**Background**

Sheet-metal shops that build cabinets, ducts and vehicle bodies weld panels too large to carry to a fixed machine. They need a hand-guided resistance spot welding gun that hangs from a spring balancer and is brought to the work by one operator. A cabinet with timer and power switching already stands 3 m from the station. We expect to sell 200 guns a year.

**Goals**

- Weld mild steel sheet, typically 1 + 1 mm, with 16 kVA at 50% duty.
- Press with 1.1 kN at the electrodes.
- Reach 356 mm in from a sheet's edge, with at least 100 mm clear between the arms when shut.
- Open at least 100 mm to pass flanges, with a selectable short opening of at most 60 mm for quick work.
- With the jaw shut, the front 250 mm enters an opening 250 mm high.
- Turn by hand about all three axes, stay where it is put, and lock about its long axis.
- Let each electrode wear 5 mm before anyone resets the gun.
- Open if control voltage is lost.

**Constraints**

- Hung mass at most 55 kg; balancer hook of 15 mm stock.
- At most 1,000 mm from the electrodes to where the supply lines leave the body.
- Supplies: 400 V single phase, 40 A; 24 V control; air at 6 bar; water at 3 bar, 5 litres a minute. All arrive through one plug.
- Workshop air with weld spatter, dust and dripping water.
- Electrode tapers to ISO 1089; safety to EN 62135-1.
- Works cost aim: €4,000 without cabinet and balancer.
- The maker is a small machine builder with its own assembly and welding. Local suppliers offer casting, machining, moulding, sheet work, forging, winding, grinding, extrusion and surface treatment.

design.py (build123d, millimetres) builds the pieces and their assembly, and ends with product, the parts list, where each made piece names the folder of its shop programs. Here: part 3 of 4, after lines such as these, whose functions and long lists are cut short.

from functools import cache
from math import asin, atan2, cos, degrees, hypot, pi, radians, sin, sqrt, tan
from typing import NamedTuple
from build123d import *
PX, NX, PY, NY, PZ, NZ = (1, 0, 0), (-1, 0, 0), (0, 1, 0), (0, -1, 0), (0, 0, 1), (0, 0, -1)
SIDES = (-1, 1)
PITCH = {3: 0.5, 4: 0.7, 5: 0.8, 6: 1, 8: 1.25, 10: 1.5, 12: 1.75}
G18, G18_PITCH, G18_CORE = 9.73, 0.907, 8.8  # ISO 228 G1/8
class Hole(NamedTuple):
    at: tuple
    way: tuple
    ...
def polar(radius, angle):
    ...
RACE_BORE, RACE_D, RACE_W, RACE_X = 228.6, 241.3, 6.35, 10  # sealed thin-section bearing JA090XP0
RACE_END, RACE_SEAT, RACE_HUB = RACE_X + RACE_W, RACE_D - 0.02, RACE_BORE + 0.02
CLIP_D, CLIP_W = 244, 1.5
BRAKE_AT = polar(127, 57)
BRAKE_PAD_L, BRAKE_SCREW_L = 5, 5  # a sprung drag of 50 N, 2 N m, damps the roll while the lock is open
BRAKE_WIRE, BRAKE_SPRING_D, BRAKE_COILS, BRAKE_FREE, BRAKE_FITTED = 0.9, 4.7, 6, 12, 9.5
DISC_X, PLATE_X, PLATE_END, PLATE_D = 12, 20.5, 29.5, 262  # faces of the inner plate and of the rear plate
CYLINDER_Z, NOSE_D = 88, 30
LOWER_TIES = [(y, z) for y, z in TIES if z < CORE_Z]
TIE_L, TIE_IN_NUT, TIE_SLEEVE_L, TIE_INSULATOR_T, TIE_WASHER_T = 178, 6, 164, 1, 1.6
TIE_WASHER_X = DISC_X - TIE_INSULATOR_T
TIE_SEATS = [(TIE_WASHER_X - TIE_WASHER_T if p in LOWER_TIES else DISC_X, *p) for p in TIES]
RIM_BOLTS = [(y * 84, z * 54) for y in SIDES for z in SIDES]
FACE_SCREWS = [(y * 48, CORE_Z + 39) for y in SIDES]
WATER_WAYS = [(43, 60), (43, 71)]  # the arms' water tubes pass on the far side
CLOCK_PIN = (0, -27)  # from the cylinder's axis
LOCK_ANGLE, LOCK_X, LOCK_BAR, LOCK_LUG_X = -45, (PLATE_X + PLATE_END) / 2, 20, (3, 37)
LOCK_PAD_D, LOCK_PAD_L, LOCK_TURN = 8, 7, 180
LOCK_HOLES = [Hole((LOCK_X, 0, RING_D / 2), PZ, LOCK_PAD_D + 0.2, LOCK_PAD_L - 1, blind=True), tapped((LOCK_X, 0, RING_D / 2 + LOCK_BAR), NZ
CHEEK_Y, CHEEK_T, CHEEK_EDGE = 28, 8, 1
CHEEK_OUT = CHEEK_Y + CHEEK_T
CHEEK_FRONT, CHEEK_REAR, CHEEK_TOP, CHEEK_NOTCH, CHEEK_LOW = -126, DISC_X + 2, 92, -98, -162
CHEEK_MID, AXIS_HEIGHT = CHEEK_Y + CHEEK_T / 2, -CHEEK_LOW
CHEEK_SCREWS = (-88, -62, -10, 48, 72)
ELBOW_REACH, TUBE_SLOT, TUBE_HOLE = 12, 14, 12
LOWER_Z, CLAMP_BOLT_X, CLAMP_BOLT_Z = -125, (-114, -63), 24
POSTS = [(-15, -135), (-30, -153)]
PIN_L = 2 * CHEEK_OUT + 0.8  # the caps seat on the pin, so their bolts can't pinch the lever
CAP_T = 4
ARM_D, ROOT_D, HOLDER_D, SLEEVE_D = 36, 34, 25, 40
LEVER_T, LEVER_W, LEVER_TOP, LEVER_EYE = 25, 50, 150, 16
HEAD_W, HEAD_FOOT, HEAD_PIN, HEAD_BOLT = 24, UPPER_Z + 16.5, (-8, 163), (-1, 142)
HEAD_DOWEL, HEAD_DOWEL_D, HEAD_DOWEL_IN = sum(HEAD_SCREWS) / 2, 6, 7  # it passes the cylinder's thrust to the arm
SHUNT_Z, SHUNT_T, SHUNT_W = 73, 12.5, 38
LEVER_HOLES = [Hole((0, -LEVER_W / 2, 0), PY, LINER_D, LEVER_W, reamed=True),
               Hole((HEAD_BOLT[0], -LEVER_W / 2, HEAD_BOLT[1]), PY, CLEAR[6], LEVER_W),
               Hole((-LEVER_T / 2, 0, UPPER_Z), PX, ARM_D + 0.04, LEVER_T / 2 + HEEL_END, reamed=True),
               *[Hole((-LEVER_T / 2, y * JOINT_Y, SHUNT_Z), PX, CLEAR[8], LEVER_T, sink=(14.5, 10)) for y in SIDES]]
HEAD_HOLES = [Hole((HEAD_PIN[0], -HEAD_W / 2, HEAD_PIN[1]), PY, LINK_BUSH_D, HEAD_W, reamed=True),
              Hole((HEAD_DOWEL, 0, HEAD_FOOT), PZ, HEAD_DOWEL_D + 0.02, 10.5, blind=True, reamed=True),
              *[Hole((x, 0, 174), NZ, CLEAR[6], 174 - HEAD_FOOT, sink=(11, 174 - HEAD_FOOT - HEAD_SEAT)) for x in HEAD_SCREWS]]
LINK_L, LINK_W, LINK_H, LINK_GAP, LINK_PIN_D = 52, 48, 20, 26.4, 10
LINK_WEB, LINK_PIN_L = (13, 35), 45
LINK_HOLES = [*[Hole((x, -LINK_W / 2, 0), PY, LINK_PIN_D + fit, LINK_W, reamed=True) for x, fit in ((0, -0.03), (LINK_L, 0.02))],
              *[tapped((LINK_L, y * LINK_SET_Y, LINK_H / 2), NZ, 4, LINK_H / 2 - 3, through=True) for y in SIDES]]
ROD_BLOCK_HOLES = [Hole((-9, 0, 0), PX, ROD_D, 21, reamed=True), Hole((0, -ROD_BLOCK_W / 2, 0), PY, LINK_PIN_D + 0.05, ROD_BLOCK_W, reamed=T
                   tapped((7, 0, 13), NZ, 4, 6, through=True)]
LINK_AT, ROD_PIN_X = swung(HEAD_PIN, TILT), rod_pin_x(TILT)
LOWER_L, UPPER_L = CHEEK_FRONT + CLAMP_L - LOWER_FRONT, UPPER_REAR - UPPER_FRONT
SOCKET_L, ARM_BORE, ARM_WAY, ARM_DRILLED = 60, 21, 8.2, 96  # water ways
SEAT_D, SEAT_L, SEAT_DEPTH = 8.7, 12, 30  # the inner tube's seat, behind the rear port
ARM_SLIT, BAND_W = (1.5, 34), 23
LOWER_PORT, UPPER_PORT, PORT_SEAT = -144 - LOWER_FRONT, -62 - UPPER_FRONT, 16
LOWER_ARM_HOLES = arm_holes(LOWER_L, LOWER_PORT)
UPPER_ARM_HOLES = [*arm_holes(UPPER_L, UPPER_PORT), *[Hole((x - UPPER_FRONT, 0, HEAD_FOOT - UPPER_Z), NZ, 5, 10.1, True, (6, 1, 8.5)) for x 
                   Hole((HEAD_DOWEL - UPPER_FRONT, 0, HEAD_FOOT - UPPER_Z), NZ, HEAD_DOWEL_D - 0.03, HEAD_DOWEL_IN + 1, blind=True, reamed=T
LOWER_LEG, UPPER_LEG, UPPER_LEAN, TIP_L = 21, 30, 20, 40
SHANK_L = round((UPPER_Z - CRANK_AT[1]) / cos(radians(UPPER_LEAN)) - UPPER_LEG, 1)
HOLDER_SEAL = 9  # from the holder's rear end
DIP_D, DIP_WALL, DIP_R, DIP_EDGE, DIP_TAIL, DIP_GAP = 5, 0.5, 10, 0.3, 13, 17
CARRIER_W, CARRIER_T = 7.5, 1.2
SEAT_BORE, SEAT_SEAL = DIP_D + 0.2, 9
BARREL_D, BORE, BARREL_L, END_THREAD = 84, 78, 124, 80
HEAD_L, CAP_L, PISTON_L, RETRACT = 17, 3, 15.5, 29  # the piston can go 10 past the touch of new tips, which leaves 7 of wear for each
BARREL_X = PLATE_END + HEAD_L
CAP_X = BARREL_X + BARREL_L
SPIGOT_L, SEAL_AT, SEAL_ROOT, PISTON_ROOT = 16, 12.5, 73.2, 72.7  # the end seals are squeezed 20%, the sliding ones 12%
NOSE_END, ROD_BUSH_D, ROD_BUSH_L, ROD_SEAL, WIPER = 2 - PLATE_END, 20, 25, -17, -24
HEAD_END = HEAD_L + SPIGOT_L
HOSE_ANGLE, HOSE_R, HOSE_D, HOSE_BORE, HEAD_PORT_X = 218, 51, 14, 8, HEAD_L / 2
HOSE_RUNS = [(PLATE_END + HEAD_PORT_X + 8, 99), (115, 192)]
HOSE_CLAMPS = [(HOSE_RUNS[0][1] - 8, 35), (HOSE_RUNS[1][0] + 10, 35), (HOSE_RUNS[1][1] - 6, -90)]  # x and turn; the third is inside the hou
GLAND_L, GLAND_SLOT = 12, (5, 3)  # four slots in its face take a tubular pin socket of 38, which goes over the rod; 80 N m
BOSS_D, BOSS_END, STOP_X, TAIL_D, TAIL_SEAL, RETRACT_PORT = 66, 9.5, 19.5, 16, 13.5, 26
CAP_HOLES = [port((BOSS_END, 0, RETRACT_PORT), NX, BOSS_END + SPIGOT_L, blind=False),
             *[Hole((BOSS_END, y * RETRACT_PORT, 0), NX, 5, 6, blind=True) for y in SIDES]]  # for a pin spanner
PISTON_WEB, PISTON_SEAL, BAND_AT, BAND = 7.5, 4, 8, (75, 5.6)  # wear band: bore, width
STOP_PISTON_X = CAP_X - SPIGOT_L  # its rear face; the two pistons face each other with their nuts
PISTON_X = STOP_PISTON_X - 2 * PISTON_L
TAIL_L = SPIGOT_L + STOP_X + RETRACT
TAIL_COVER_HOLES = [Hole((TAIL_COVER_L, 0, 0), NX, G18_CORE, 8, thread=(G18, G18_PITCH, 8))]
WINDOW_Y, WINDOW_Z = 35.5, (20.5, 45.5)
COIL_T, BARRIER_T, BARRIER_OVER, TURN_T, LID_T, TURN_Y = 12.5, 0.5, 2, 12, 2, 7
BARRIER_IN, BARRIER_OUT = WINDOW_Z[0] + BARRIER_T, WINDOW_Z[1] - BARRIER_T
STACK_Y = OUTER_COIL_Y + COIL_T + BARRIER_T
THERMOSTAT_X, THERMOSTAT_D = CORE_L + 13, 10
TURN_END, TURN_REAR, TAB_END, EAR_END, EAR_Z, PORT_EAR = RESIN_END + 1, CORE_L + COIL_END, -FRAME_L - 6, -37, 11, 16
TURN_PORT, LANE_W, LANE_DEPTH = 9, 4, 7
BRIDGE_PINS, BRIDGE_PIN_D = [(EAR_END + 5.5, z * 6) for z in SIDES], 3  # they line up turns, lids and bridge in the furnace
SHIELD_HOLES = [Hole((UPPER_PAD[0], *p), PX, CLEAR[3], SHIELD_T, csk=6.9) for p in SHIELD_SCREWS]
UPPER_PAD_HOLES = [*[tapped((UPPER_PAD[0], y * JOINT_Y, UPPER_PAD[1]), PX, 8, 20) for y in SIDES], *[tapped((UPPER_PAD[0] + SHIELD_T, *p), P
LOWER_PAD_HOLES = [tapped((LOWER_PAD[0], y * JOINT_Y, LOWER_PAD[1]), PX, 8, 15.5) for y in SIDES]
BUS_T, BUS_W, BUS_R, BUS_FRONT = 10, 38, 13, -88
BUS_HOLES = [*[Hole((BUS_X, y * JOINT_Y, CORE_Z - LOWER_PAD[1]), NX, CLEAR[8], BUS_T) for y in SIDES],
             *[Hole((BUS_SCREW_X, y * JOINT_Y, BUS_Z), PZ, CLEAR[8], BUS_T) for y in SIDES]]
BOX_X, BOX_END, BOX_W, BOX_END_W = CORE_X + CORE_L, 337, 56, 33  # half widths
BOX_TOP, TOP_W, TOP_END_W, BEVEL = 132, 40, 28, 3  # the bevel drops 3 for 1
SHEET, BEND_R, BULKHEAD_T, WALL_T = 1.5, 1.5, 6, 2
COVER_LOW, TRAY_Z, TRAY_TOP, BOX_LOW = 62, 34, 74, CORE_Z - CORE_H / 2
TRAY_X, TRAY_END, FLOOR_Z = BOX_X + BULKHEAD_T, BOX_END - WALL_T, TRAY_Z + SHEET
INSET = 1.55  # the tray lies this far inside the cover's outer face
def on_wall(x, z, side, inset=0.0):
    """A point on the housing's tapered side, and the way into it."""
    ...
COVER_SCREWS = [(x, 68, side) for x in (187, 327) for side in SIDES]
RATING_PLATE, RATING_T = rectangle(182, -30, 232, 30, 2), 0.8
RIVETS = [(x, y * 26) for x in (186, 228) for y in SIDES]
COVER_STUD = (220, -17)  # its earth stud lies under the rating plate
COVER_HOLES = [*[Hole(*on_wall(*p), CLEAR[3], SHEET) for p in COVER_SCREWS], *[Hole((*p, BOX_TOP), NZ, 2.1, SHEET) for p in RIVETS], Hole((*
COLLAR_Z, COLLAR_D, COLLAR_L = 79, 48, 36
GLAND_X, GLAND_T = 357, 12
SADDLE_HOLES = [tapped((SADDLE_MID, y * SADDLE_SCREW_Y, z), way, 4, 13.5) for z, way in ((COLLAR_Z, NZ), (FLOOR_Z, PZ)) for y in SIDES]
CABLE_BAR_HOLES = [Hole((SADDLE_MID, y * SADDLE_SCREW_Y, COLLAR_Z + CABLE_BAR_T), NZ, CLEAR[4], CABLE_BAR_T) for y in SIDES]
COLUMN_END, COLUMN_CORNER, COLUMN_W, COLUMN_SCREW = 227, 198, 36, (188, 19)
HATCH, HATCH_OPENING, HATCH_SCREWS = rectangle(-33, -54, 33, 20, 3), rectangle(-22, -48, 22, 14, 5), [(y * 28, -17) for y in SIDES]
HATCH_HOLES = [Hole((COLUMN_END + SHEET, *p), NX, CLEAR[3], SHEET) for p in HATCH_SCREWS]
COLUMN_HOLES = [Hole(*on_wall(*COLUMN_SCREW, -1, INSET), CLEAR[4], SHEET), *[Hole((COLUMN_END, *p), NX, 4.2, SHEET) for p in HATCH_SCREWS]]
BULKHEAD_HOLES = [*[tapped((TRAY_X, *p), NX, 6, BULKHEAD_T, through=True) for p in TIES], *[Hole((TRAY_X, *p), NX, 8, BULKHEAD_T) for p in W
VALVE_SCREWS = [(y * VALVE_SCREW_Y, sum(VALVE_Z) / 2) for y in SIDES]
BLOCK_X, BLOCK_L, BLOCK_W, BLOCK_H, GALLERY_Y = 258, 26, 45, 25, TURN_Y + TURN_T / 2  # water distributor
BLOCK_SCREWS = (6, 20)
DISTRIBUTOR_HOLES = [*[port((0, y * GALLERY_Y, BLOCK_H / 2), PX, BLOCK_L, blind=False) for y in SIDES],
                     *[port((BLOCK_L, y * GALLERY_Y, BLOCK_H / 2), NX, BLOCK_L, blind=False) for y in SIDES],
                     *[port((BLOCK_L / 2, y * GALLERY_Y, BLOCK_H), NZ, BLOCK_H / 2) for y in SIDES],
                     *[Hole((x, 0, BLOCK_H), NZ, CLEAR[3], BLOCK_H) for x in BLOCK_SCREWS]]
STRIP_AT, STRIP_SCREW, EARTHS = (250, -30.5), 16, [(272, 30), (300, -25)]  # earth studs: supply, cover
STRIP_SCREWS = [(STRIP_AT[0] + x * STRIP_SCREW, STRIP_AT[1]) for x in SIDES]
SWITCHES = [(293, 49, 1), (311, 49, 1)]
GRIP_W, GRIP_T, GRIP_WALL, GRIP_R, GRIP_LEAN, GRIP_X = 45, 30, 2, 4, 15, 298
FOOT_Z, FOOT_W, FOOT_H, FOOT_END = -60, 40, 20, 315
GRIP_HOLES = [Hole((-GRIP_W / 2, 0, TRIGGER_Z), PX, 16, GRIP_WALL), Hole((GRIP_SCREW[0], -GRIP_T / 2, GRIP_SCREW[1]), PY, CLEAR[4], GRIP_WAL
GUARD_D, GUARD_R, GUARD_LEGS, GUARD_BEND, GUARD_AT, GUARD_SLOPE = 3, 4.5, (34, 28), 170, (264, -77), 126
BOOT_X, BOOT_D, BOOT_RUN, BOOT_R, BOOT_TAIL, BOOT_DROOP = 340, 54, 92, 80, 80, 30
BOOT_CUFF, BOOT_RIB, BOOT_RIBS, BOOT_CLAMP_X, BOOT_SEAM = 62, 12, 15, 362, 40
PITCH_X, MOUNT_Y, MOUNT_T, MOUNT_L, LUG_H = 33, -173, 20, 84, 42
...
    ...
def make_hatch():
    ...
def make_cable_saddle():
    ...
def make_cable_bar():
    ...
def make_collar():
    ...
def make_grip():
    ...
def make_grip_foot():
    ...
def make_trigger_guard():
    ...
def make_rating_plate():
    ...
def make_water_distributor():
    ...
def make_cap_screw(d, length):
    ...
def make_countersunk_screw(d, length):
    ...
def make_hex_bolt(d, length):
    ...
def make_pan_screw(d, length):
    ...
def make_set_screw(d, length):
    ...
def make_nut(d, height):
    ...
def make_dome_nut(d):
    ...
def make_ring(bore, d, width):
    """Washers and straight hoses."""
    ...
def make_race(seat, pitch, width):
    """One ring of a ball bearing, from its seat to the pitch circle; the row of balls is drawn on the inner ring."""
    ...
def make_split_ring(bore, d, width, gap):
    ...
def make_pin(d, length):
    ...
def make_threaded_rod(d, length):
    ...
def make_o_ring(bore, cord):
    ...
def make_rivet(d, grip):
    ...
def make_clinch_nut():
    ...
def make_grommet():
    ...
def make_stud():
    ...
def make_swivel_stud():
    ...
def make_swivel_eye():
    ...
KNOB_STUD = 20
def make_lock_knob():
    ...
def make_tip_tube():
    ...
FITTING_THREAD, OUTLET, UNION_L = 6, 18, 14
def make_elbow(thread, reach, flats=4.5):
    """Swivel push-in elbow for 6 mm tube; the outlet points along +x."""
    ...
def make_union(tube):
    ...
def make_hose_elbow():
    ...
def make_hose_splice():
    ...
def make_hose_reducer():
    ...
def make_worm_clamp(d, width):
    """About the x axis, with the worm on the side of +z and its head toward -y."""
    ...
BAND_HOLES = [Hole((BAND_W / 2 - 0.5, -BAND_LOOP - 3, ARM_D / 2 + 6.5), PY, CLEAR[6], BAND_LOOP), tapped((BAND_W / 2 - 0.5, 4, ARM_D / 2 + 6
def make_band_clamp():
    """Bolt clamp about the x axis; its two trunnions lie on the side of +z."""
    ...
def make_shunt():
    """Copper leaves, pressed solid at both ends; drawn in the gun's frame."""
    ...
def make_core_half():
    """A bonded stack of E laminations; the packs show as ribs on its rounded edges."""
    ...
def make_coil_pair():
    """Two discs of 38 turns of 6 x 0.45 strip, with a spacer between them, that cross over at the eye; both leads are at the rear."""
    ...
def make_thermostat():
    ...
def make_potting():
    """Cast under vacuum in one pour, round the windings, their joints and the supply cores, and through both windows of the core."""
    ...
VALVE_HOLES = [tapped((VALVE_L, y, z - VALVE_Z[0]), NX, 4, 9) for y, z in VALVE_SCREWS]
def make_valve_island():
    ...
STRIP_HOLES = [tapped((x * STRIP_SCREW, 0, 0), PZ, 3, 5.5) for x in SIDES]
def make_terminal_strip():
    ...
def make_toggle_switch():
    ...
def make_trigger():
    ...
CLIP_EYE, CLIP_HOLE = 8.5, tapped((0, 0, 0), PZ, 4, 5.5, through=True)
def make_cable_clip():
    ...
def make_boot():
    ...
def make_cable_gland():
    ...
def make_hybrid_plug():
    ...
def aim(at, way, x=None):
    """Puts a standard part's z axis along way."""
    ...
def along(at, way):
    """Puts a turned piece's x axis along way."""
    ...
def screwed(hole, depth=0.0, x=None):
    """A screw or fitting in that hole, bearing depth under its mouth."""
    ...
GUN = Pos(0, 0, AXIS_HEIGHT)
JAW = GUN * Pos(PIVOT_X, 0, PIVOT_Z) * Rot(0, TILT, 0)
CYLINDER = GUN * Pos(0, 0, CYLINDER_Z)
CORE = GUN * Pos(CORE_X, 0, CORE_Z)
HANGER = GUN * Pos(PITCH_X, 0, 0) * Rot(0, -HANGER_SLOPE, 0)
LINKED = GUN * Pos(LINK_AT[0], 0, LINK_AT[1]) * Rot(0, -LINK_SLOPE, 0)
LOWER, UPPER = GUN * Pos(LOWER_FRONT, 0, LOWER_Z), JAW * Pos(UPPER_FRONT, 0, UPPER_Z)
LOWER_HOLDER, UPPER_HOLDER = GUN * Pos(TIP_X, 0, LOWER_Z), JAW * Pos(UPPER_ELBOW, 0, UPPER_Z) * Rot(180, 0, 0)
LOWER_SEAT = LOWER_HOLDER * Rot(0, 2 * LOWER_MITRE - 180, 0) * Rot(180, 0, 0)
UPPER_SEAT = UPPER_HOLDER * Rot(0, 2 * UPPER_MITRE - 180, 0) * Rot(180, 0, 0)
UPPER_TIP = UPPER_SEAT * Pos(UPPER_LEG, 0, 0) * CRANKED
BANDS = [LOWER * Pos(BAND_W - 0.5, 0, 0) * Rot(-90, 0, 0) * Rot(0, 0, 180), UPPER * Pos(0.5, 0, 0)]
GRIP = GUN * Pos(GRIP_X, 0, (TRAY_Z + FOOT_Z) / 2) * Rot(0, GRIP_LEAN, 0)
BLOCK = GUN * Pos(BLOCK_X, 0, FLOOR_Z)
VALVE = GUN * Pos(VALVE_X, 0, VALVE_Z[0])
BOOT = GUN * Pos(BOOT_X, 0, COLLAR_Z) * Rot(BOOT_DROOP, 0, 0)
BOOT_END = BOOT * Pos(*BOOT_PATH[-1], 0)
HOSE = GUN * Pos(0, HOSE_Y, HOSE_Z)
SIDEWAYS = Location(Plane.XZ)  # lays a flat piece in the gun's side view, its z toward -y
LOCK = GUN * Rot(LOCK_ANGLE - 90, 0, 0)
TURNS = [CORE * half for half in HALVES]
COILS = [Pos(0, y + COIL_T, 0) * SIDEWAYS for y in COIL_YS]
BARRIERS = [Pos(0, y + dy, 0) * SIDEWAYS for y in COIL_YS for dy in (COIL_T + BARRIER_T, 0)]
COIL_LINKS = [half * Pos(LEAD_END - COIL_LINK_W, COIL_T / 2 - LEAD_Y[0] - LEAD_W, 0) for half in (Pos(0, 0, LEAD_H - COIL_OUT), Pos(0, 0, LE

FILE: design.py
SENSOR = aim((THERMOSTAT_X, -STACK_Y, 0), NY, PX)
PAD_SEATS = [frame * screwed(hole, -strap) for frame, holes, strap in zip(TURNS, (UPPER_PAD_HOLES, LOWER_PAD_HOLES), (SHUNT_T, BUS_T)) for hole in holes[:2]]
TUBE_SEATS = [frame * Pos(length - SEAT_DEPTH, 0, 0) for frame, length in ((LOWER, LOWER_L), (UPPER, UPPER_L))]
STUB_AT = GUN * Pos(PITCH_X, BRACKET_Y, 0)
BEARING_Y = BRACKET_Y - STUB_PAD_WEB - SPACER_L
CAP_Y = BEARING_Y - 2 * BEARING_W - EYE_LIP
HOOK = HANGER * Pos(-BAR_L, HOOK_Y, 0)

LONG_REACH, COIL_REACH = WATER_WAYS[0][0] - PORT_SEAT, 10
REAR_ELBOWS = [frame * screwed(holes[1], x=PY) for frame, holes in ((LOWER, LOWER_ARM_HOLES), (UPPER, UPPER_ARM_HOLES))]
SIDE_ELBOWS = [frame * screwed(holes[2], ARM_D / 2 - PORT_SEAT, PX) for frame, holes in ((LOWER, LOWER_ARM_HOLES), (UPPER, UPPER_ARM_HOLES))]
TOP_ELBOWS = [BLOCK * screwed(hole, x=(*polar(1, 150), 0)) for hole in DISTRIBUTOR_HOLES[4:6]]
COIL_ELBOWS = [CORE * aim((TURN_END, y * GALLERY_Y, z * TURN_PORT), PX, PZ if z > 0 else (0, y * 0.5, -0.866)) for z in (1, -1) for y in SIDES]
UNIONS = [*[BLOCK * screwed(hole) for hole in DISTRIBUTOR_HOLES[:2]], CYLINDER * Pos(CAP_X, 0, 0) * screwed(CAP_HOLES[0], x=PY),
          CYLINDER * Pos(CAP_X + BOSS_END, 0, 0) * screwed(TAIL_COVER_HOLES[0])]
SUPPLY_UNIONS = [BLOCK * screwed(hole) for hole in DISTRIBUTOR_HOLES[2:4]]
REDUCER = HOSE * Pos(HOSE_RUNS[1][1] + 7, 0, 0)
TOGGLES = [GUN * screwed(Hole(*on_wall(*p, INSET), 0, 0), x=PZ) for p in SWITCHES]
TRIGGER = GRIP * screwed(GRIP_HOLES[0], x=PZ)
CLIPS = [GRIP * aim(Vector(GRIP_HOLES[1].at) + (0, GRIP_WALL, 0), PY, PX), GUN * screwed(COLUMN_HOLES[0], SHEET, PZ) * Rot(180, 0, 90)]
STUDS = [*[GUN * Pos(*p, FLOOR_Z) for p in EARTHS], GUN * aim((*COVER_STUD, BOX_TOP - SHEET), NZ, PX)]
STRIP = GUN * Pos(*STRIP_AT, FLOOR_Z)

if __name__ == "__main__":
    piston, turn, lid, core_half, slot_liner = make_piston(), make_secondary_turn(), make_secondary_lid(), make_core_half(), make_slot_liner()
    post, pivot_cap, liner, bush, link_liner, coil_link = make_spacer_post(), make_pivot_cap(), make_pivot_insulator(), make_pivot_bush(), make_link_insulator(), make_coil_link()
    band_clamp, clinch_nut, rivet, toggle, clip = make_band_clamp(), make_clinch_nut(), make_rivet(2, SHEET + RATING_T), make_toggle_switch(), make_cable_clip()
    grommet, stud, carrier, tube_seat = make_grommet(), make_stud(), make_tube_carrier(), make_tube_seat()
    assembly = Compound(children=[
        HOOK * aim((-HOOK_BLOCK / 2, 0, 0), NX, PY) * make_swivel_eye(),  # Swivel eye-1
        HOOK * aim((-HOOK_BLOCK / 2, 0, 0), NX, PY) * make_swivel_stud(),  # Swivel stud-1
        HOOK * make_hook_block(),  # Hook block-1
        HANGER * Pos(0, HANGER_Y, 0) * make_hanger_bar(),  # Hanger bar-1
        HANGER * aim((0, HANGER_Y, 0), PY, PX) * make_hanger_eye(),  # Hanger eye-1
        *[GUN * aim((PITCH_X, BEARING_Y - k * (BEARING_W + EYE_LIP), 0), NY) * make_race(BEARING_D, 36, BEARING_W) for k in (0, 1)],  # Pitch bearing outer ring
        *[GUN * aim((PITCH_X, BEARING_Y - k * (BEARING_W + EYE_LIP), 0), NY) * make_race(STUB_D, 36, BEARING_W) for k in (0, 1)],  # Pitch bearing inner ring
        GUN * aim((PITCH_X, BEARING_Y - BEARING_W, 0), NY) * make_ring(STUB_D + 0.1, 35, EYE_LIP),  # Support washer-1
        GUN * aim((PITCH_X, BEARING_Y - BEARING_W, 0), NY) * make_split_ring(42, EYE_GROOVE[0] - 0.05, EYE_LIP, 12),  # Circlip-1
        *[GUN * aim((PITCH_X, CAP_Y - k * SHIM_T, 0), NY) * make_ring(STUB_D + 0.1, 35, SHIM_T) for k in range(SHIMS)],  # Shim
        GUN * aim((PITCH_X, CAP_Y - EYE_CAP_X, 0), PY) * make_friction_washer(),  # Friction washer-1
        GUN * along((PITCH_X, CAP_Y, 0), NY) * make_eye_cap(),  # Eye cap-1
        GUN * aim((PITCH_X, CAP_Y - EYE_CAP_SEAT, 0), NY) * make_cap_screw(10, 25),  # Eye screw-1
        STUB_AT * along((0, 0, 0), NY) * make_stub(),  # Stub-1
        STUB_AT * along((0, -STUB_PAD_WEB, 0), NY) * make_stub_spacer(),  # Stub spacer-1
        STUB_AT * SIDEWAYS * make_stub_pad(),  # Stub pad-1
        *[STUB_AT * aim((0, -STUB_PAD_SEAT, z * TRIM_Z), NY) * make_cap_screw(10, 55) for z in SIDES],  # Trim screw
        GUN * make_slide_bracket(),  # Slide bracket-1
        GUN * aim((PITCH_X, MOUNT_Y + NUT_BAR_FLAT, 0), NY, PZ) * make_nut_bar(),  # Nut bar-1
        GUN * Pos(0, MOUNT_Y, 0) * SIDEWAYS * make_mount_block(),  # Mount block-1
        GUN * make_ring_lug(),  # Ring lug-1
        GUN * make_swivel_ring(),  # Swivel ring-1
        GUN * Pos(PLATE_X - BRAKE_PAD_L, *BRAKE_AT) * make_brake_pad(),  # Brake pad-1
        GUN * aim((PLATE_X - BRAKE_PAD_L, *BRAKE_AT), NX) * make_brake_spring(),  # Brake spring-1
        GUN * aim((PLATE_X - BRAKE_PAD_L - BRAKE_FITTED - BRAKE_SCREW_L, *BRAKE_AT), NX) * make_set_screw(6, BRAKE_SCREW_L),  # Brake screw-1
        LOCK * make_lock_lug(),  # Lock lug-1
        LOCK * along((LOCK_X, 0, PLATE_D / 2), PZ) * make_lock_pad(),  # Lock pad-1
        LOCK * Pos(LOCK_X, 0, PLATE_D / 2 + LOCK_PAD_L + KNOB_STUD) * make_lock_knob(),  # Lock knob-1
        GUN * aim((RACE_X, 0, 0), PX) * make_race(RACE_D, 235, RACE_W),  # Roll bearing outer ring-1
        GUN * aim((RACE_X, 0, 0), PX) * make_race(RACE_BORE, 235, RACE_W),  # Roll bearing inner ring-1
        GUN * aim((RACE_END + 0.05, 0, 0), PX) * make_split_ring(237, CLIP_D - 0.1, CLIP_W, 20),  # Retaining ring-1
        GUN * make_inner_plate(),  # Inner plate-1
        GUN * make_rear_plate(),  # Rear plate-1
        *[GUN * aim((DISC_X, *p), NX) * make_countersunk_screw(8, 25) for p in RIM_BOLTS],  # Rim screw
        *[GUN * aim((PLATE_END, *p), PX) * make_dome_nut(8) for p in RIM_BOLTS],  # Rim nut
        *[GUN * aim((DISC_X, *p), NX) * make_countersunk_screw(8, 30) for p in FACE_SCREWS],  # Face screw
        GUN * Pos(0, -CHEEK_MID, 0) * make_side_plate(),  # Side plate-1
        GUN * Pos(0, CHEEK_MID, 0) * make_far_side_plate(),  # Far side plate-1
        *[GUN * aim((PLATE_X, y * CHEEK_MID, z), PX) * make_countersunk_screw(5, 16) for y in SIDES for z in CHEEK_SCREWS],  # Side plate screw
        *[GUN * along((x, -CHEEK_Y, z), PY) * post for x, z in POSTS],  # Spacer post
        *[GUN * aim((x, y * CHEEK_OUT, z), (0, y, 0)) * make_pan_screw(5, 16) for y in SIDES for x, z in POSTS],  # Post screw
        GUN * Pos(CHEEK_FRONT, 0, LOWER_Z) * make_arm_clamp(),  # Arm clamp-1
        *[GUN * aim((x, y * CHEEK_OUT, LOWER_Z + CLAMP_BOLT_Z), (0, y, 0)) * make_hex_bolt(8, 20) for y in SIDES for x in CLAMP_BOLT_X],  # Clamp bolt
        *[GUN * aim((x, -CHEEK_OUT, LOWER_Z - CLAMP_BOLT_Z), NY) * make_hex_bolt(8, 80) for x in CLAMP_BOLT_X],  # Pinch bolt
        *[GUN * aim((x, CHEEK_OUT, LOWER_Z - CLAMP_BOLT_Z), PY) * make_nut(8, 6.8) for x in CLAMP_BOLT_X],  # Pinch nut
        GUN * make_bus_bar(),  # Bus bar-1
        *[GUN * aim(Vector(hole.at) + Vector(hole.way) * BUS_T, hole.way) * make_cap_screw(8, 20) for hole in BUS_HOLES[2:]],  # Bus screw
        GUN * make_shunt(),  # Shunt-1
        *[place * make_ring(8.4, 16, 1.6) for place in PAD_SEATS],  # Pad washer
        *[place * Pos(0, 0, 1.6) * make_cap_screw(8, 30) for place in PAD_SEATS[:2]],  # Pad screw
        *[place * Pos(0, 0, 1.6) * make_hex_bolt(8, 25) for place in PAD_SEATS[2:]],  # Pad bolt
        CORE * make_shunt_shield(),  # Shunt shield-1
        *[CORE * screwed(hole, 0.09) * make_countersunk_screw(3, 10) for hole in SHIELD_HOLES],  # Shield screw
        *[JAW * screwed(hole, 10) * make_cap_screw(8, 35) for hole in LEVER_HOLES[3:]],  # Lever screw
        JAW * aim((LEVER_T / 2 + SHUNT_T, 0, SHUNT_Z), PX, PY) * make_nut_plate(),  # Nut plate-1
        JAW * along((0, -PIN_L / 2, 0), PY) * make_pivot_pin(),  # Pivot pin-1
        *[JAW * along((0, y * PIN_L / 2, 0), (0, y, 0)) * pivot_cap for y in SIDES],  # Pivot cap
        *[JAW * aim((0, y * (PIN_L / 2 + CAP_T), 0), (0, y, 0)) * make_hex_bolt(8, 16) for y in SIDES],  # Pivot bolt
        *[JAW * along((0, y * LEVER_W / 2, 0), (0, -y, 0)) * liner for y in SIDES],  # Pivot insulator
        *[JAW * along((0, y * (LEVER_W / 2 - 2), 0), (0, -y, 0)) * bush for y in SIDES],  # Pivot bush
        JAW * make_rocker_lever(),  # Rocker lever-1
        JAW * make_rocker_head(),  # Rocker head-1
        *[JAW * screwed(hole, hole.sink[1]) * make_cap_screw(6, 25) for hole in HEAD_HOLES[2:]],  # Head screw
        JAW * Pos(HEAD_DOWEL, 0, HEAD_FOOT - HEAD_DOWEL_IN) * make_pin(HEAD_DOWEL_D, 16),  # Head dowel-1
        JAW * aim((HEAD_BOLT[0], LEVER_W / 2, HEAD_BOLT[1]), PY) * make_hex_bolt(6, 60),  # Lever bolt-1
        JAW * screwed(LEVER_HOLES[1]) * make_ring(6.4, 12, 1.6),  # Lever washer-1
        JAW * screwed(LEVER_HOLES[1], -1.6) * make_nut(6, 5.2),  # Lever nut-1
        *[JAW * along((HEAD_PIN[0], y * HEAD_W / 2, HEAD_PIN[1]), (0, -y, 0)) * link_liner for y in SIDES],  # Link insulator
        LINKED * make_link(),  # Link-1
        *[LINKED * aim((x, -LINK_PIN_L / 2, 0), PY) * make_pin(LINK_PIN_D, LINK_PIN_L) for x in (0, LINK_L)],  # Link pin
        *[LINKED * screwed(hole, 1) * make_set_screw(4, 4) for hole in LINK_HOLES[2:]],  # Set screw
        CYLINDER * Pos(ROD_PIN_X, 0, 0) * screwed(ROD_BLOCK_HOLES[2], 1.03) * make_set_screw(4, 4),  # Set screw-3
        CYLINDER * Pos(ROD_PIN_X, 0, 0) * make_rod_block(),  # Rod block-1
        LOWER * make_lower_arm(),  # Lower arm-1
        UPPER * make_upper_arm(),  # Upper arm-1
        LOWER * Pos(BAND_W, 0, 0) * make_lower_sleeve(),  # Lower sleeve-1
        UPPER * Pos(BAND_W, 0, 0) * make_upper_sleeve(),  # Upper sleeve-1
        *[place * band_clamp for place in BANDS],  # Holder clamp
        *[place * screwed(BAND_HOLES[0]) * make_cap_screw(6, 30) for place in BANDS],  # Holder screw
        LOWER_HOLDER * make_lower_holder(),  # Lower holder-1
        UPPER_HOLDER * make_upper_holder(),  # Upper holder-1
        *[frame * aim((SOCKET_L - HOLDER_SEAL, 0, 0), PX) * make_o_ring(21, 2.5) for frame in (LOWER, UPPER)],  # Holder seal
        LOWER_SEAT * make_lower_leg(),  # Lower leg-1
        UPPER_SEAT * make_upper_leg(),  # Upper leg-1
        LOWER_SEAT * Pos(LOWER_LEG, 0, 0) * make_lower_electrode(),  # Lower electrode-1
        UPPER_SEAT * Pos(UPPER_LEG, 0, 0) * make_electrode_shank(),  # Electrode shank-1
        UPPER_TIP * make_electrode_tip(),  # Electrode tip-1
        LOWER_HOLDER * SIDEWAYS * make_lower_water_tube(),  # Lower water tube-1
        UPPER_HOLDER * SIDEWAYS * make_upper_water_tube(),  # Upper water tube-1
        UPPER_SEAT * Pos(UPPER_LEG + SHANK_L, 0, 0) * SIDEWAYS * make_tip_tube(),  # Tip tube-1
        *[frame * aim((SOCKET_L - CARRIER_T - 0.5, 0, 0), PX, PY) * carrier for frame in (LOWER, UPPER)],  # Tube carrier
        *[place * tube_seat for place in TUBE_SEATS],  # Tube seat
        *[place * aim((SEAT_SEAL, 0, 0), PX) * make_o_ring(DIP_D, 1) for place in TUBE_SEATS],  # Tube seal
        *[place * make_elbow(G18, ELBOW_REACH) for place in REAR_ELBOWS + TOP_ELBOWS],  # Water elbow
        *[place * make_elbow(G18, LONG_REACH, 12) for place in SIDE_ELBOWS],  # Long elbow
        CYLINDER * Pos(PLATE_END, 0, 0) * make_cylinder_head(),  # Cylinder head-1
        CYLINDER * aim((PLATE_END + 7, *CLOCK_PIN), NX) * make_pin(5, 12),  # Clocking pin-1
        CYLINDER * Pos(DISC_X - GLAND_L, 0, 0) * make_gland_nut(),  # Gland nut-1
        CYLINDER * Pos(PLATE_END + HEAD_END - ROD_BUSH_L, 0, 0) * make_rod_bush(),  # Rod bush-1
        CYLINDER * aim((PLATE_END + ROD_SEAL, 0, 0), PX) * make_o_ring(15.5, 2.5),  # Rod seal-1
        CYLINDER * aim((PLATE_END + WIPER - 1.45, 0, 0), PX) * make_ring(15.6, 21, 2.9),  # Rod wiper-1
        CYLINDER * Pos(BARREL_X, 0, 0) * make_barrel(),  # Barrel-1
        *[CYLINDER * aim((x, 0, 0), PX) * make_o_ring(73, 3) for x in (BARREL_X + SEAL_AT, CAP_X - SEAL_AT, PISTON_X + PISTON_SEAL, STOP_PISTON_X - PISTON_SEAL)],  # Cylinder seal
        *[CYLINDER * aim((x + way * BAND_AT, 0, 0), (way, 0, 0)) * make_split_ring(BAND[0], BORE - 0.06, BAND[1], 2) for x, way in ((PISTON_X, 1), (STOP_PISTON_X, -1))],  # Wear band
        *[CYLINDER * along((x, 0, 0), way) * piston for x, way in ((PISTON_X, PX), (STOP_PISTON_X, NX))],  # Piston
        *[CYLINDER * aim((x, 0, 0), way) * make_nut(12, 6) for x, way in ((PISTON_X + PISTON_WEB, PX), (STOP_PISTON_X - PISTON_WEB, NX), (STOP_PISTON_X + TAIL_L + 2.5, PX))],  # Rod nut
        CYLINDER * aim((STOP_PISTON_X + TAIL_L, 0, 0), PX) * make_ring(13, 24, 2.5),  # Stop washer-1
        CYLINDER * Pos(ROD_PIN_X, 0, 0) * make_piston_rod(),  # Piston rod-1
        CYLINDER * Pos(STOP_PISTON_X, 0, 0) * make_tail_rod(),  # Tail rod-1
        CYLINDER * Pos(CAP_X, 0, 0) * make_cylinder_cap(),  # Cylinder cap-1
        CYLINDER * aim((CAP_X + TAIL_SEAL, 0, 0), PX) * make_o_ring(15.5, 2.5),  # Tail seal-1
        CYLINDER * aim((CAP_X + BOSS_END + 1.5, 0, 0), PX) * make_o_ring(27.5, 2),  # Cover seal-1
        CYLINDER * Pos(CAP_X + BOSS_END, 0, 0) * make_tail_cover(),  # Tail cover-1
        HOSE * Pos(PLATE_END + HEAD_PORT_X, 0, 0) * Rot(HOSE_ANGLE - 90, 0, 0) * make_hose_elbow(),  # Hose elbow-1
        HOSE * aim((HOSE_RUNS[0][0], 0, 0), PX) * make_ring(HOSE_BORE, HOSE_D, HOSE_RUNS[0][1] - HOSE_RUNS[0][0]),  # Front hose-1
        HOSE * aim((HOSE_RUNS[1][0], 0, 0), PX) * make_ring(HOSE_BORE, HOSE_D, HOSE_RUNS[1][1] - HOSE_RUNS[1][0]),  # Rear hose-1
        HOSE * Pos((HOSE_RUNS[0][1] + HOSE_RUNS[1][0]) / 2, 0, 0) * make_hose_splice(),  # Hose splice-1
        *[HOSE * Pos(x, 0, 0) * Rot(a, 0, 0) * make_worm_clamp(HOSE_D - 0.3, 8) for x, a in HOSE_CLAMPS],  # Hose clamp
        REDUCER * make_hose_reducer(),  # Hose reducer-1
        CORE * make_end_frame(),  # End frame-1
        *[frame * core_half for frame in TURNS],  # Core half
        *[CORE * place * make_coil_pair() for place in COILS],  # Primary coil pair
        *[CORE * place * make_barrier() for place in BARRIERS],  # Barrier
        *[frame * Pos(0, 0, z) * slot_liner for z in (WINDOW_Z[0], BARRIER_OUT) for frame in TURNS],  # Slot liner
        *[frame * Pos(0, -TURN_Y, 0) * SIDEWAYS * turn for frame in TURNS],  # Secondary turn
        *[frame * Pos(0, -TURN_Y - TURN_T, 0) * SIDEWAYS * lid for frame in TURNS],  # Secondary lid
        TURNS[0] * make_upper_pad(),  # Upper pad-1
        TURNS[1] * make_lower_pad(),  # Lower pad-1
        CORE * Pos(0, TURN_Y, 0) * SIDEWAYS * make_bridge(),  # Bridge-1
        *[CORE * aim((x, -20, z), PY) * make_pin(BRIDGE_PIN_D, 40) for x, z in BRIDGE_PINS],  # Bridge pin
        *[CORE * place * coil_link for place in COIL_LINKS],  # Coil link
        CORE * make_potting(),  # Potting-1
        CORE * SENSOR * make_thermostat(),  # Thermostat-1
        *[place * make_elbow(8, COIL_REACH) for place in COIL_ELBOWS],  # Coil elbow
        *[GUN * aim((x - TIE_IN_NUT, *p), NX) * make_threaded_rod(6, TIE_L) for x, *p in TIE_SEATS],  # Tie rod
        *[GUN * aim((BOX_X, *p), NX) * make_ring(6.1, 6.3, TIE_SLEEVE_L) for p in LOWER_TIES],  # Tie sleeve
        *[GUN * aim((DISC_X, *p), NX) * make_ring(6.4, 14, TIE_INSULATOR_T) for p in LOWER_TIES],  # Tie insulator
        *[GUN * aim((TIE_WASHER_X, *p), NX) * make_ring(6.4, 12, TIE_WASHER_T) for p in LOWER_TIES],  # Tie washer
        *[GUN * aim(seat, NX) * make_dome_nut(6) for seat in TIE_SEATS],  # Tie nut
        GUN * make_bulkhead(),  # Bulkhead-1
        *[GUN * aim((TRAY_X, *p), PX) * grommet for p in WATER_WAYS],  # Grommet
        GUN * make_tray(),  # Tray-1
        GUN * make_rear_wall(),  # Rear wall-1
        GUN * Pos(TRAY_END, 0, COLLAR_Z) * make_collar(),  # Collar-1
        GUN * make_column(),  # Column-1
        GUN * Pos(0, 0, BOX_LOW - SHEET) * make_column_floor(),  # Column floor-1
        GUN * make_hatch(),  # Hatch-1
        GRIP * make_grip(),  # Grip-1
        GUN * Pos(COLUMN_END, 0, FOOT_Z) * make_grip_foot(),  # Grip foot-1
        GUN * Pos(GUARD_AT[0], -(FOOT_W + GUARD_D) / 2, GUARD_AT[1]) * SIDEWAYS * Rot(0, 0, GUARD_SLOPE) * make_trigger_guard(),  # Trigger guard-1
        GUN * make_cover(),  # Cover-1
        GUN * Pos(0, 0, BOX_TOP) * make_rating_plate(),  # Rating plate-1
        *[GUN * Pos(*p, BOX_TOP + RATING_T) * rivet for p in RIVETS],  # Rivet
        *[GUN * aim(*on_wall(*p, INSET + SHEET)) * clinch_nut for p in COVER_SCREWS],  # Clinch nut
        *[GUN * aim((COLUMN_END - SHEET, *p), NX) * clinch_nut for p in HATCH_SCREWS],  # Clinch nut
        *[GUN * aim((BLOCK_X + x, 0, TRAY_Z), NZ) * clinch_nut for x in BLOCK_SCREWS],  # Clinch nut
        *[GUN * screwed(hole) * make_pan_screw(3, 6) for hole in COVER_HOLES[:4]],  # Small screw
        *[GUN * aim((*p, TRAY_Z), NZ) * make_pan_screw(3, 6) for p in STRIP_SCREWS],  # Small screw
        *[GUN * screwed(hole) * make_pan_screw(3, 6) for hole in HATCH_HOLES],  # Small screw
        *[BLOCK * screwed(hole) * make_pan_screw(3, 30) for hole in DISTRIBUTOR_HOLES[6:]],  # Distributor screw
        *[GUN * aim((BOX_END, *p), PX) * make_pan_screw(4, 8) for p in VALVE_SCREWS],  # Mounting screw
        *[place * make_pan_screw(4, 6) for place in (GRIP * screwed(GRIP_HOLES[1]), GUN * screwed(COLUMN_HOLES[0]))],  # Clip screw
        *[place * clip for place in CLIPS],  # Cable clip
        BLOCK * make_water_distributor(),  # Water distributor-1
        *[place * make_union(6) for place in UNIONS],  # Tube union
        *[place * make_union(8) for place in SUPPLY_UNIONS],  # Supply union
        VALVE * make_valve_island(),  # Valve island-1
        STRIP * make_terminal_strip(),  # Terminal strip-1
        GUN * make_cable_saddle(),  # Cable saddle-1

        *[GUN * screwed(hole, -SHEET) * make_pan_screw(4, 12) for hole in SADDLE_HOLES[2:]],  # Saddle screw
        GUN * make_cable_bar(),  # Cable bar-1
        *[GUN * screwed(hole) * make_pan_screw(4, 20) for hole in CABLE_BAR_HOLES],  # Cable bar screw
        *[place * Pos(0, 0, -SHEET) * stud for place in STUDS],  # Earth stud
        *[place * make_ring(5.3, 10, 1) for place in STUDS],  # Earth lug
        *[place * Pos(0, 0, 1) * make_nut(5, 4.7) for place in STUDS],  # Earth nut
        *[place * toggle for place in TOGGLES],  # Selector switch
        *[place * make_nut(6, 3.2) for place in TOGGLES],  # Switch nut
        TRIGGER * make_trigger(),  # Trigger-1
        GUN * Pos(GLAND_X, 0, COLLAR_Z) * make_cable_gland(),  # Cable gland-1
        BOOT * make_boot(),  # Boot-1
        GUN * Pos(BOOT_CLAMP_X, 0, COLLAR_Z) * Rot(10, 0, 0) * make_worm_clamp(BOOT_D - 0.4, 12),  # Boot clamp-1
        BOOT_END * along((0, 14, 0), NY) * make_worm_clamp(BOOT_D - 0.4, 12),  # Boot clamp-2
        BOOT_END * aim((0, 0, 0), NY, PZ) * make_hybrid_plug(),  # Hybrid plug-1
    ])

    def spot(frame, *point):
        return [round(v, 3) for v in (frame * Pos(*point)).position]

    def heading(frame, *way):
        return [round(v, 4) for v in (frame * Pos(*way)).position - frame.position]

    def copies(name, count):
        return [f"{name}-{k + 1}" for k in range(count)]

    def thread(d, pitch, start, end, male=False):
        return {"male": male, "d": d, "pitch": pitch, "from": list(start), "to": list(end)}

    def on_axis(d, pitch, start, end, male=False):
        return thread(d, pitch, (start, 0, 0), (end, 0, 0), male)

    def threads_of(holes):
        return [thread(*hole.thread[:2], hole.at, Vector(hole.at) + Vector(hole.way) * hole.thread[2]) for hole in holes if hole.thread]

    def made(name, material, finish, **more):
        return {name: {"folder": name.lower().replace(" ", "_"), "material": material, "finish": finish, **more}}

    def unit(name, finish, material, grams, **more):
        return {"bought": name, "finish": finish, "material": material, "grams": grams, **more}

    def fitting(name, grams, d=G18, pitch=G18_PITCH, z=0):
        return unit(name, "nickel", "brass", grams, threads=[thread(d, pitch, (0, 0, z), (0, 0, z - FITTING_THREAD), True)])

    STEEL, C45, FREE_STEEL, DC01 = "mild steel S235", "steel C45", "free-cutting steel 11SMnPb30", "steel DC01"
    ALUMINIUM, BRASS, COPPER, BRONZE, PHENOLIC = "aluminium 6061-T6", "brass CW617N", "copper", "phosphor bronze", "phenolic laminate"
    S355, YELLOW_ZINC, OLIVE_ZINC = "structural steel S355", "#d2b060 zinc steel", "#77652f zinc steel"
    ZINC, GREEN, BLUE, MAROON, BROWN = "zinc steel", "#7d8c82 paint", "#2f6f9a paint", "#5a3238 plastic", "#6b4226 plastic"
    pieces = {
        **made("Hook block", S355, GREEN), **made("Hanger bar", S355, GREEN), **made("Hanger eye", S355, GREEN),
        **made("Friction washer", "rubber NBR", "black rubber"), **made("Eye cap", FREE_STEEL, ZINC), **made("Stub", "alloy steel 42CrMo4", "steel"),
        **made("Stub spacer", FREE_STEEL, ZINC), **made("Stub pad", STEEL, "#4a4c4e paint"), **made("Slide bracket", STEEL, GREEN),
        **made("Nut bar", C45, ZINC), **made("Mount block", STEEL, YELLOW_ZINC), **made("Ring lug", STEEL, YELLOW_ZINC), **made("Swivel ring", STEEL, YELLOW_ZINC),
        **made("Lock lug", STEEL, YELLOW_ZINC, threads=threads_of(LOCK_HOLES)), **made("Lock pad", PHENOLIC, BROWN), **made("Brake spring", "spring steel", "steel"),
        **made("Brake pad", PHENOLIC, BROWN), **made("Inner plate", STEEL, OLIVE_ZINC), **made("Rear plate", ALUMINIUM, "aluminium"),
        **made("Side plate", STEEL, OLIVE_ZINC), **made("Far side plate", STEEL, OLIVE_ZINC), **made("Spacer post", FREE_STEEL, ZINC), **made("Arm clamp", BRASS, "tin"), **made("Bus bar", COPPER, "copper"),
        **made("Nut plate", STEEL, ZINC), **made("Pivot pin", "case-hardening steel 16MnCr5", "steel"), **made("Pivot cap", FREE_STEEL, ZINC),
        **made("Pivot insulator", PHENOLIC, BROWN), **made("Pivot bush", BRONZE, "bronze"), **made("Rocker lever", BRASS, "tin"), **made("Rocker head", C45, ZINC),
        **made("Link insulator", PHENOLIC, BROWN), **made("Link", C45, ZINC), **made("Rod block", C45, ZINC),
        **made("Lower arm", BRASS, "brass"), **made("Upper arm", BRASS, "brass"), **made("Lower sleeve", PHENOLIC, MAROON), **made("Upper sleeve", PHENOLIC, MAROON),
        **made("Lower holder", BRASS, "brass"), **made("Upper holder", BRASS, "brass"), **made("Lower leg", BRASS, "brass"), **made("Upper leg", BRASS, "brass"),
        **made("Lower electrode", COPPER, "copper"), **made("Electrode shank", COPPER, "copper"), **made("Electrode tip", COPPER, "copper"),
        **made("Lower water tube", COPPER, "copper"), **made("Upper water tube", COPPER, "copper"), **made("Tube carrier", "brass C260", "brass"), **made("Tube seat", BRASS, "brass"),
        **made("Cylinder head", ALUMINIUM, "aluminium", threads=[on_axis(NOSE_D, 1.5, NOSE_END, NOSE_END + 10.5, True), on_axis(END_THREAD, 1, HEAD_L + 2, HEAD_L + 7.5, True)]),
        **made("Barrel", ALUMINIUM, "aluminium", threads=[on_axis(END_THREAD, 1, 0, 6.5), on_axis(END_THREAD, 1, BARREL_L, BARREL_L - 6.5)]),
        **made("Cylinder cap", ALUMINIUM, "aluminium", threads=[on_axis(END_THREAD, 1, -2, -7.5, True), on_axis(NOSE_D, 1.5, STOP_X, BOSS_END + 3, True)]),
        **made("Gland nut", FREE_STEEL, ZINC, threads=[on_axis(NOSE_D, 1.5, 0, GLAND_L)]),
        **made("Tail cover", ALUMINIUM, "aluminium", threads=[on_axis(NOSE_D, 1.5, 3, 11)]),
        **made("Rod bush", BRONZE, "bronze"), **made("Piston", ALUMINIUM, "aluminium"), **made("Piston rod", C45, "chrome"), **made("Tail rod", "stainless steel 303", "stainless steel"),
        **made("End frame", ALUMINIUM, "black paint"), **made("Secondary turn", COPPER, "copper"), **made("Secondary lid", COPPER, "copper"), **made("Bridge", COPPER, "copper"),
        **made("Upper pad", COPPER, "copper"), **made("Lower pad", COPPER, "copper"), **made("Coil link", COPPER, "copper"), **made("Shunt shield", PHENOLIC, BROWN),
        **made("Barrier", PHENOLIC, BROWN), **made("Slot liner", PHENOLIC, BROWN),
        **made("Bulkhead", STEEL, BLUE, threads=threads_of(BULKHEAD_HOLES)), **made("Tray", DC01, BLUE), **made("Rear wall", DC01, BLUE), **made("Collar", STEEL, BLUE), **made("Column", DC01, BLUE),
        **made("Column floor", DC01, BLUE), **made("Grip", STEEL, BLUE), **made("Grip foot", DC01, BLUE), **made("Trigger guard", S355, BLUE), **made("Cover", DC01, BLUE),
        **made("Rating plate", "aluminium 5052-H32", "aluminium"), **made("Water distributor", BRASS, "brass"), **made("Hatch", DC01, BLUE),
        **made("Cable saddle", PHENOLIC, BROWN), **made("Cable bar", PHENOLIC, BROWN),
        "Swivel eye": unit("ball-bearing swivel eye bolt M12, 0.5 t", ZINC, "steel", 85),
        "Swivel stud": unit("ball-bearing swivel eye bolt M12, 0.5 t", ZINC, "steel", 70, threads=[thread(12, 1.75, (0, 0, 0), (0, 0, -21), True)]),  # set with thread lock
        "Pitch bearing outer ring": unit("angular contact ball bearing 7005-B-2RS", "steel", "steel", 46),
        "Pitch bearing inner ring": unit("angular contact ball bearing 7005-B-2RS", "steel", "steel", 32),
        "Circlip": unit("circlip DIN 472 47 x 2, heavy", "blackened steel", "spring steel", 8, flexible=True),
        "Support washer": unit("support washer DIN 988 25 x 35 x 2", "steel", "steel", 7),
        "Shim": unit("shim ring DIN 988 25 x 35 x 0.2", "steel", "steel", 0.7),
        "Lock knob": unit("star knob DIN 6336, 40 across, M8 x 20", "black plastic", "PA6", 28, threads=[thread(8, PITCH[8], (0, 0, 0), (0, 0, -KNOB_STUD), True)]),
        "Tip tube": unit("PTFE tube 4 x 0.5", "white plastic", "PTFE", 0.6, flexible=True),
        "Roll bearing outer ring": unit("sealed thin-section four-point ball bearing JA090XP0", "steel", "steel", 100),
        "Roll bearing inner ring": unit("sealed thin-section four-point ball bearing JA090XP0", "steel", "steel", 100),
        "Retaining ring": unit("spiral retaining ring for a 241.3 bore", "steel", "spring steel", 31, flexible=True),
        "Shunt": unit("laminated copper shunt 38 x 12.5, 400 mm2, 0.1 mm leaves", "copper", "copper", 560, flexible=True),
        "Holder clamp": unit("heavy bolt band clamp 34-37 x 22", YELLOW_ZINC, "steel", 65, threads=threads_of(BAND_HOLES)),
        "Water elbow": fitting("push-in swivel elbow G1/8, tube 6", 16), "Long elbow": fitting("push-in long swivel elbow G1/8, tube 6", 24),
        "Coil elbow": fitting("push-in swivel elbow M8x1, tube 6", 13, 8, 1), "Tube union": fitting("push-in union G1/8, tube 6", 10),
        "Supply union": fitting("push-in union G1/8, tube 8", 12), "Hose elbow": fitting("push-on hose tail elbow G1/8, for self-gripping hose 8", 22, z=BARREL_D / 2 - HOSE_R - 1),
        "Hose splice": unit("hose splice, hose 8", "brass", "brass", 13), "Hose reducer": unit("hose tail 8 to push-in elbow, tube 6", "nickel", "brass", 16),
        "Front hose": unit("self-gripping push-on rubber air hose 8 x 14, 20 bar", "#3c3c3c rubber", "rubber NBR", 7),
        "Rear hose": unit("braided PVC air hose 8 x 14, 15 bar", "#b9b09a rubber", "rubber", 10),
        "Hose clamp": unit("worm-drive hose clamp 10-16", "stainless steel", "stainless steel", 5), "Boot clamp": unit("worm-drive hose clamp 40-60", "stainless steel", "stainless steel", 26),
        "Rod wiper": unit("rod wiper NBR 16 x 21 x 3", "black rubber", "rubber NBR", 1), "Wear band": unit("piston wear band PTFE-bronze 78 x 5.6", BROWN, "PTFE", 5, flexible=True),
        "Core half": unit("bonded E core stack M150-35S, 132 x 56 x 118", "black paint", "electrical steel", 4780),
        "Primary coil pair": unit("transformer primary disc coil pair, 2 x 38 turns, 133 V 40 A at half duty, class F", "copper", "copper", 800),
        "Tie sleeve": unit(f"polyimide insulating sleeve 6.1 x 6.3 x {TIE_SLEEVE_L}, class H", "#b8741a plastic", "polyimide", 0.5),
        "Tie insulator": unit("insulating washer, glass-epoxy laminate G11, 6.4 x 14 x 1", "#a9a86a plastic", "epoxy", 0.2),
        "Potting": unit("epoxy potting resin, class F", "#5b3a29 plastic", "epoxy", 480),
        "Thermostat": unit("thermostat switch 130 C, normally closed, 24 V, insulated for windings", "aluminium", "aluminium", 2),
        "Valve island": unit("pneumatic solenoid valve island, 5/2 and 3/2, with a 2 bar regulator on the opening port, 24 V 4 W, 10 bar", "#3a3a3a plastic", "aluminium", 140, threads=threads_of(VALVE_HOLES)),
        "Terminal strip": unit("plug-in terminal strip, six 2-pole sockets and an 8-pole socket, M3 brass inserts, 24 V 4 A", "white plastic", "PA6", 12, threads=threads_of(STRIP_HOLES)),
        "Earth lug": unit("ring terminal M5, 6 mm2", "tin", "copper", 0.5), "Trigger": unit("snap-in push button switch 16 mm, 24 V 2 A", "black plastic", "PA6", 9),
        "Selector switch": unit("miniature toggle switch 24 V 2 A", "nickel", "PA6", 4, threads=[thread(6, 0.75, (0, 0, -SHEET), (0, 0, 5), True)]),
        "Grommet": unit("rubber grommet 8 x 6", "black rubber", "rubber CR", 0.2),
        "Cable clip": unit("screw-mount cable clip, M4 brass insert", "black plastic", "PA6", 1, threads=threads_of([CLIP_HOLE])),
        "Cable gland": unit("multi-hole cable gland insert, 45 mm", "black rubber", "rubber NBR", 19),
        "Boot": unit("rubber bellows cable boot 48 x 54", "#4b4d50 rubber", "rubber EPDM", 190),
        "Hybrid plug": unit("mains plug, hybrid, 400 V 63 A + PE, with signal pins and air and water couplings", "#3a3a3a plastic", "PA6", 180),
        **{name: {"bought": size} for name, size in {
            "Eye screw": "ISO4762 M10x25 thread lock", "Trim screw": "ISO4762 M10x55",
            "Brake screw": "ISO4026 M6x5 nylon patch", "Rim screw": "ISO10642 M8x25", "Rim nut": "DIN1587 M8", "Face screw": "ISO10642 M8x30", "Side plate screw": "ISO10642 M5x16 thread lock",
            "Post screw": "ISO7045 M5x16", "Clamp bolt": "ISO4017 M8x20 class 10.9", "Pinch bolt": "ISO4017 M8x80 class 10.9", "Pinch nut": "ISO4032 M8", "Bus screw": "ISO4762 M8x20",
            "Pad washer": "ISO7089 M8", "Pad screw": "ISO4762 M8x30", "Pad bolt": "ISO4017 M8x25", "Shield screw": "ISO10642 M3x10 thread lock", "Head dowel": "ISO2338 6x16",
            "Lever screw": "ISO4762 M8x35", "Pivot bolt": "ISO4017 M8x16 thread lock", "Head screw": "ISO4762 M6x25 thread lock",
            "Lever bolt": "ISO4017 M6x60 class 10.9", "Lever washer": "ISO7089 M6", "Lever nut": "ISO4032 M6x1 class 10 thread lock", "Link pin": "ISO2338 10x45", "Set screw": "ISO4026 M4x4 thread lock",
            "Holder seal": "ORING 21x2.5", "Tube seal": "ORING 5x1", "Clocking pin": "ISO2338 5x12", "Rod seal": "ORING 15.5x2.5", "Cylinder seal": "ORING 73x3", "Tail seal": "ORING 15.5x2.5",
            "Cover seal": "ORING 27.5x2", "Rod nut": "ISO4035 M12x1.5 thread lock", "Stop washer": "ISO7089 M12", "Bridge pin": "ISO2338 3x40", "Tie rod": f"ROD M6x{TIE_L}",
            "Tie washer": "ISO7089 M6", "Tie nut": "DIN1587 M6", "Rivet": "RIVET 2x2.3", "Clinch nut": "CLINCH M3", "Small screw": "ISO7045 M3x6", "Mounting screw": "ISO7045 M4x8",
            "Distributor screw": "ISO7045 M3x30", "Saddle screw": "ISO7045 M4x12", "Cable bar screw": "ISO7045 M4x20",
            "Clip screw": "ISO7045 M4x6", "Earth stud": "STUD M5x12", "Earth nut": "ISO4032 M5", "Holder screw": "ISO4762 M6x30", "Switch nut": "ISO4035 M6x0.75"}.items()},
    }

    def joined(how, *pairs):
        return [[*pair.split(" + "), how] for pair in pairs]

    # Welds are TIG. The whole secondary is brazed in a furnace. Of the solder joins, the holders' mitres and tube carriers are silver-brazed by torch, which leaves the shanks hard;
    # the coil links are soft-soldered. Anaerobic sealant closes the pistons' seats on their rods and locks the gland nut. The core's halves are bonded under a press.
    joins = [
        *joined("weld", "Hook block-1 + Hanger bar-1", "Hanger bar-1 + Hanger eye-1", "Mount block-1 + Ring lug-1", "Ring lug-1 + Swivel ring-1", "Lock lug-1 + Swivel ring-1", "Tray-1 + Bulkhead-1",
                "Rear wall-1 + Tray-1", "Collar-1 + Rear wall-1", "Column-1 + Bulkhead-1", "Column-1 + Tray-1", "Column floor-1 + Column-1", "Grip-1 + Tray-1",
                "Grip foot-1 + Column-1", "Grip foot-1 + Grip-1", "Trigger guard-1 + Grip foot-1"),
        *joined("braze", "Secondary lid-1 + Secondary turn-1", "Secondary lid-2 + Secondary turn-2", "Upper pad-1 + Secondary turn-1", "Lower pad-1 + Secondary turn-2",
                "Bridge-1 + Secondary turn-1", "Bridge-1 + Secondary turn-2"),
        *joined("solder", "Lower leg-1 + Lower holder-1", "Upper leg-1 + Upper holder-1", *[f"Tube carrier-{k} + {side} {name}-1" for k, side in ((1, "Lower"), (2, "Upper")) for name in ("holder", "water tube")],
                "Coil link-1 + Primary coil pair-1", "Coil link-1 + Primary coil pair-2", "Coil link-2 + Primary coil pair-2", "Coil link-2 + Primary coil pair-3"),
        *joined("press", "Pitch bearing outer ring-1 + Hanger eye-1", "Pitch bearing outer ring-2 + Hanger eye-1", "Stub-1 + Stub pad-1", "Roll bearing outer ring-1 + Swivel ring-1",
                "Roll bearing inner ring-1 + Inner plate-1", "Grommet-1 + Bulkhead-1",
                "Grommet-2 + Bulkhead-1", "Rod bush-1 + Cylinder head-1", "Clocking pin-1 + Cylinder head-1", "Lower electrode-1 + Lower leg-1",
                "Electrode shank-1 + Upper leg-1", "Electrode tip-1 + Electrode shank-1", "Tube seat-1 + Lower arm-1", "Tube seat-2 + Upper arm-1", "Head dowel-1 + Upper arm-1",
                "Earth stud-1 + Tray-1", "Earth stud-2 + Tray-1", "Earth stud-3 + Cover-1",
                "Front hose-1 + Hose elbow-1", "Rear hose-1 + Hose reducer-1", "Front hose-1 + Hose splice-1", "Rear hose-1 + Hose splice-1", "Link pin-1 + Link-1",
                "Cable gland-1 + Collar-1", "Boot-1 + Collar-1", "Boot-1 + Hybrid plug-1",
                *[f"{a}-{k} + {b}" for k in (1, 2) for a, b in (("Pivot insulator", "Rocker lever-1"), ("Pivot bush", f"Pivot insulator-{k}"), ("Link insulator", "Rocker head-1"))],
                *[f"Clinch nut-{k} + Tray-1" for k in (1, 2, 3, 4, 7, 8)], "Clinch nut-5 + Column-1", "Clinch nut-6 + Column-1"),
        *joined("crimp", "Tip tube-1 + Upper water tube-1"),
        *joined("clamp", "Lower arm-1 + Arm clamp-1", "Holder clamp-1 + Lower arm-1", "Holder clamp-2 + Upper arm-1", "Lower holder-1 + Lower arm-1", "Upper holder-1 + Upper arm-1", "Upper arm-1 + Rocker lever-1",
                "Hose clamp-1 + Front hose-1", "Hose clamp-2 + Rear hose-1", "Hose clamp-3 + Rear hose-1", "Boot clamp-1 + Boot-1", "Boot clamp-2 + Boot-1"),
        *joined("glue", "Piston-1 + Piston rod-1", "Piston-2 + Tail rod-1", "Friction washer-1 + Eye cap-1", "Lower sleeve-1 + Lower arm-1", "Upper sleeve-1 + Upper arm-1", "Core half-1 + Core half-2",
                *[f"{name} + Potting-1" for name in ["Thermostat-1", "End frame-1", *copies("Core half", 2), *copies("Primary coil pair", 3), *copies("Secondary turn", 2)]]),
        *joined("snap", "Trigger-1 + Grip-1"),
    ]

    bodies = {
        "hook": ["Swivel eye-1"],
        "hanger": ["Swivel stud-1", "Hook block-1", "Hanger bar-1", "Hanger eye-1", "Circlip-1", *copies("Pitch bearing outer ring", 2)],
        "ring": [*copies("Pitch bearing inner ring", 2), "Support washer-1", *copies("Shim", SHIMS), "Friction washer-1", "Eye cap-1", "Eye screw-1", "Stub-1", "Stub spacer-1", "Stub pad-1", *copies("Trim screw", 2),
                 "Slide bracket-1", "Nut bar-1", "Mount block-1", "Ring lug-1", "Swivel ring-1", "Brake pad-1", "Brake spring-1", "Brake screw-1", "Lock lug-1", "Lock pad-1",
                 "Roll bearing outer ring-1", "Retaining ring-1"],
        "lock": ["Lock knob-1"],
        "jaw": ["Rocker lever-1", "Rocker head-1", *copies("Head screw", 2), "Lever bolt-1", "Lever washer-1", "Lever nut-1", *copies("Lever screw", 2), "Nut plate-1",
                *copies("Pivot insulator", 2), *copies("Pivot bush", 2), *copies("Link insulator", 2), "Upper arm-1", "Upper sleeve-1", "Holder clamp-2", "Holder screw-2", "Upper holder-1",
                "Holder seal-2", "Upper leg-1", "Electrode shank-1", "Electrode tip-1", "Upper water tube-1", "Tip tube-1", "Tube carrier-2", "Tube seat-2", "Tube seal-2",
                "Head dowel-1", "Water elbow-2", "Long elbow-2"],
        "link": ["Link-1", *copies("Link pin", 2), *copies("Set screw", 2)],
        "piston": ["Piston rod-1", "Rod block-1", "Set screw-3", "Piston-1", "Rod nut-1", "Cylinder seal-3", "Wear band-1"],
        "stroke piston": ["Tail rod-1", "Piston-2", "Rod nut-2", "Rod nut-3", "Stop washer-1", "Cylinder seal-4", "Wear band-2"],
    }
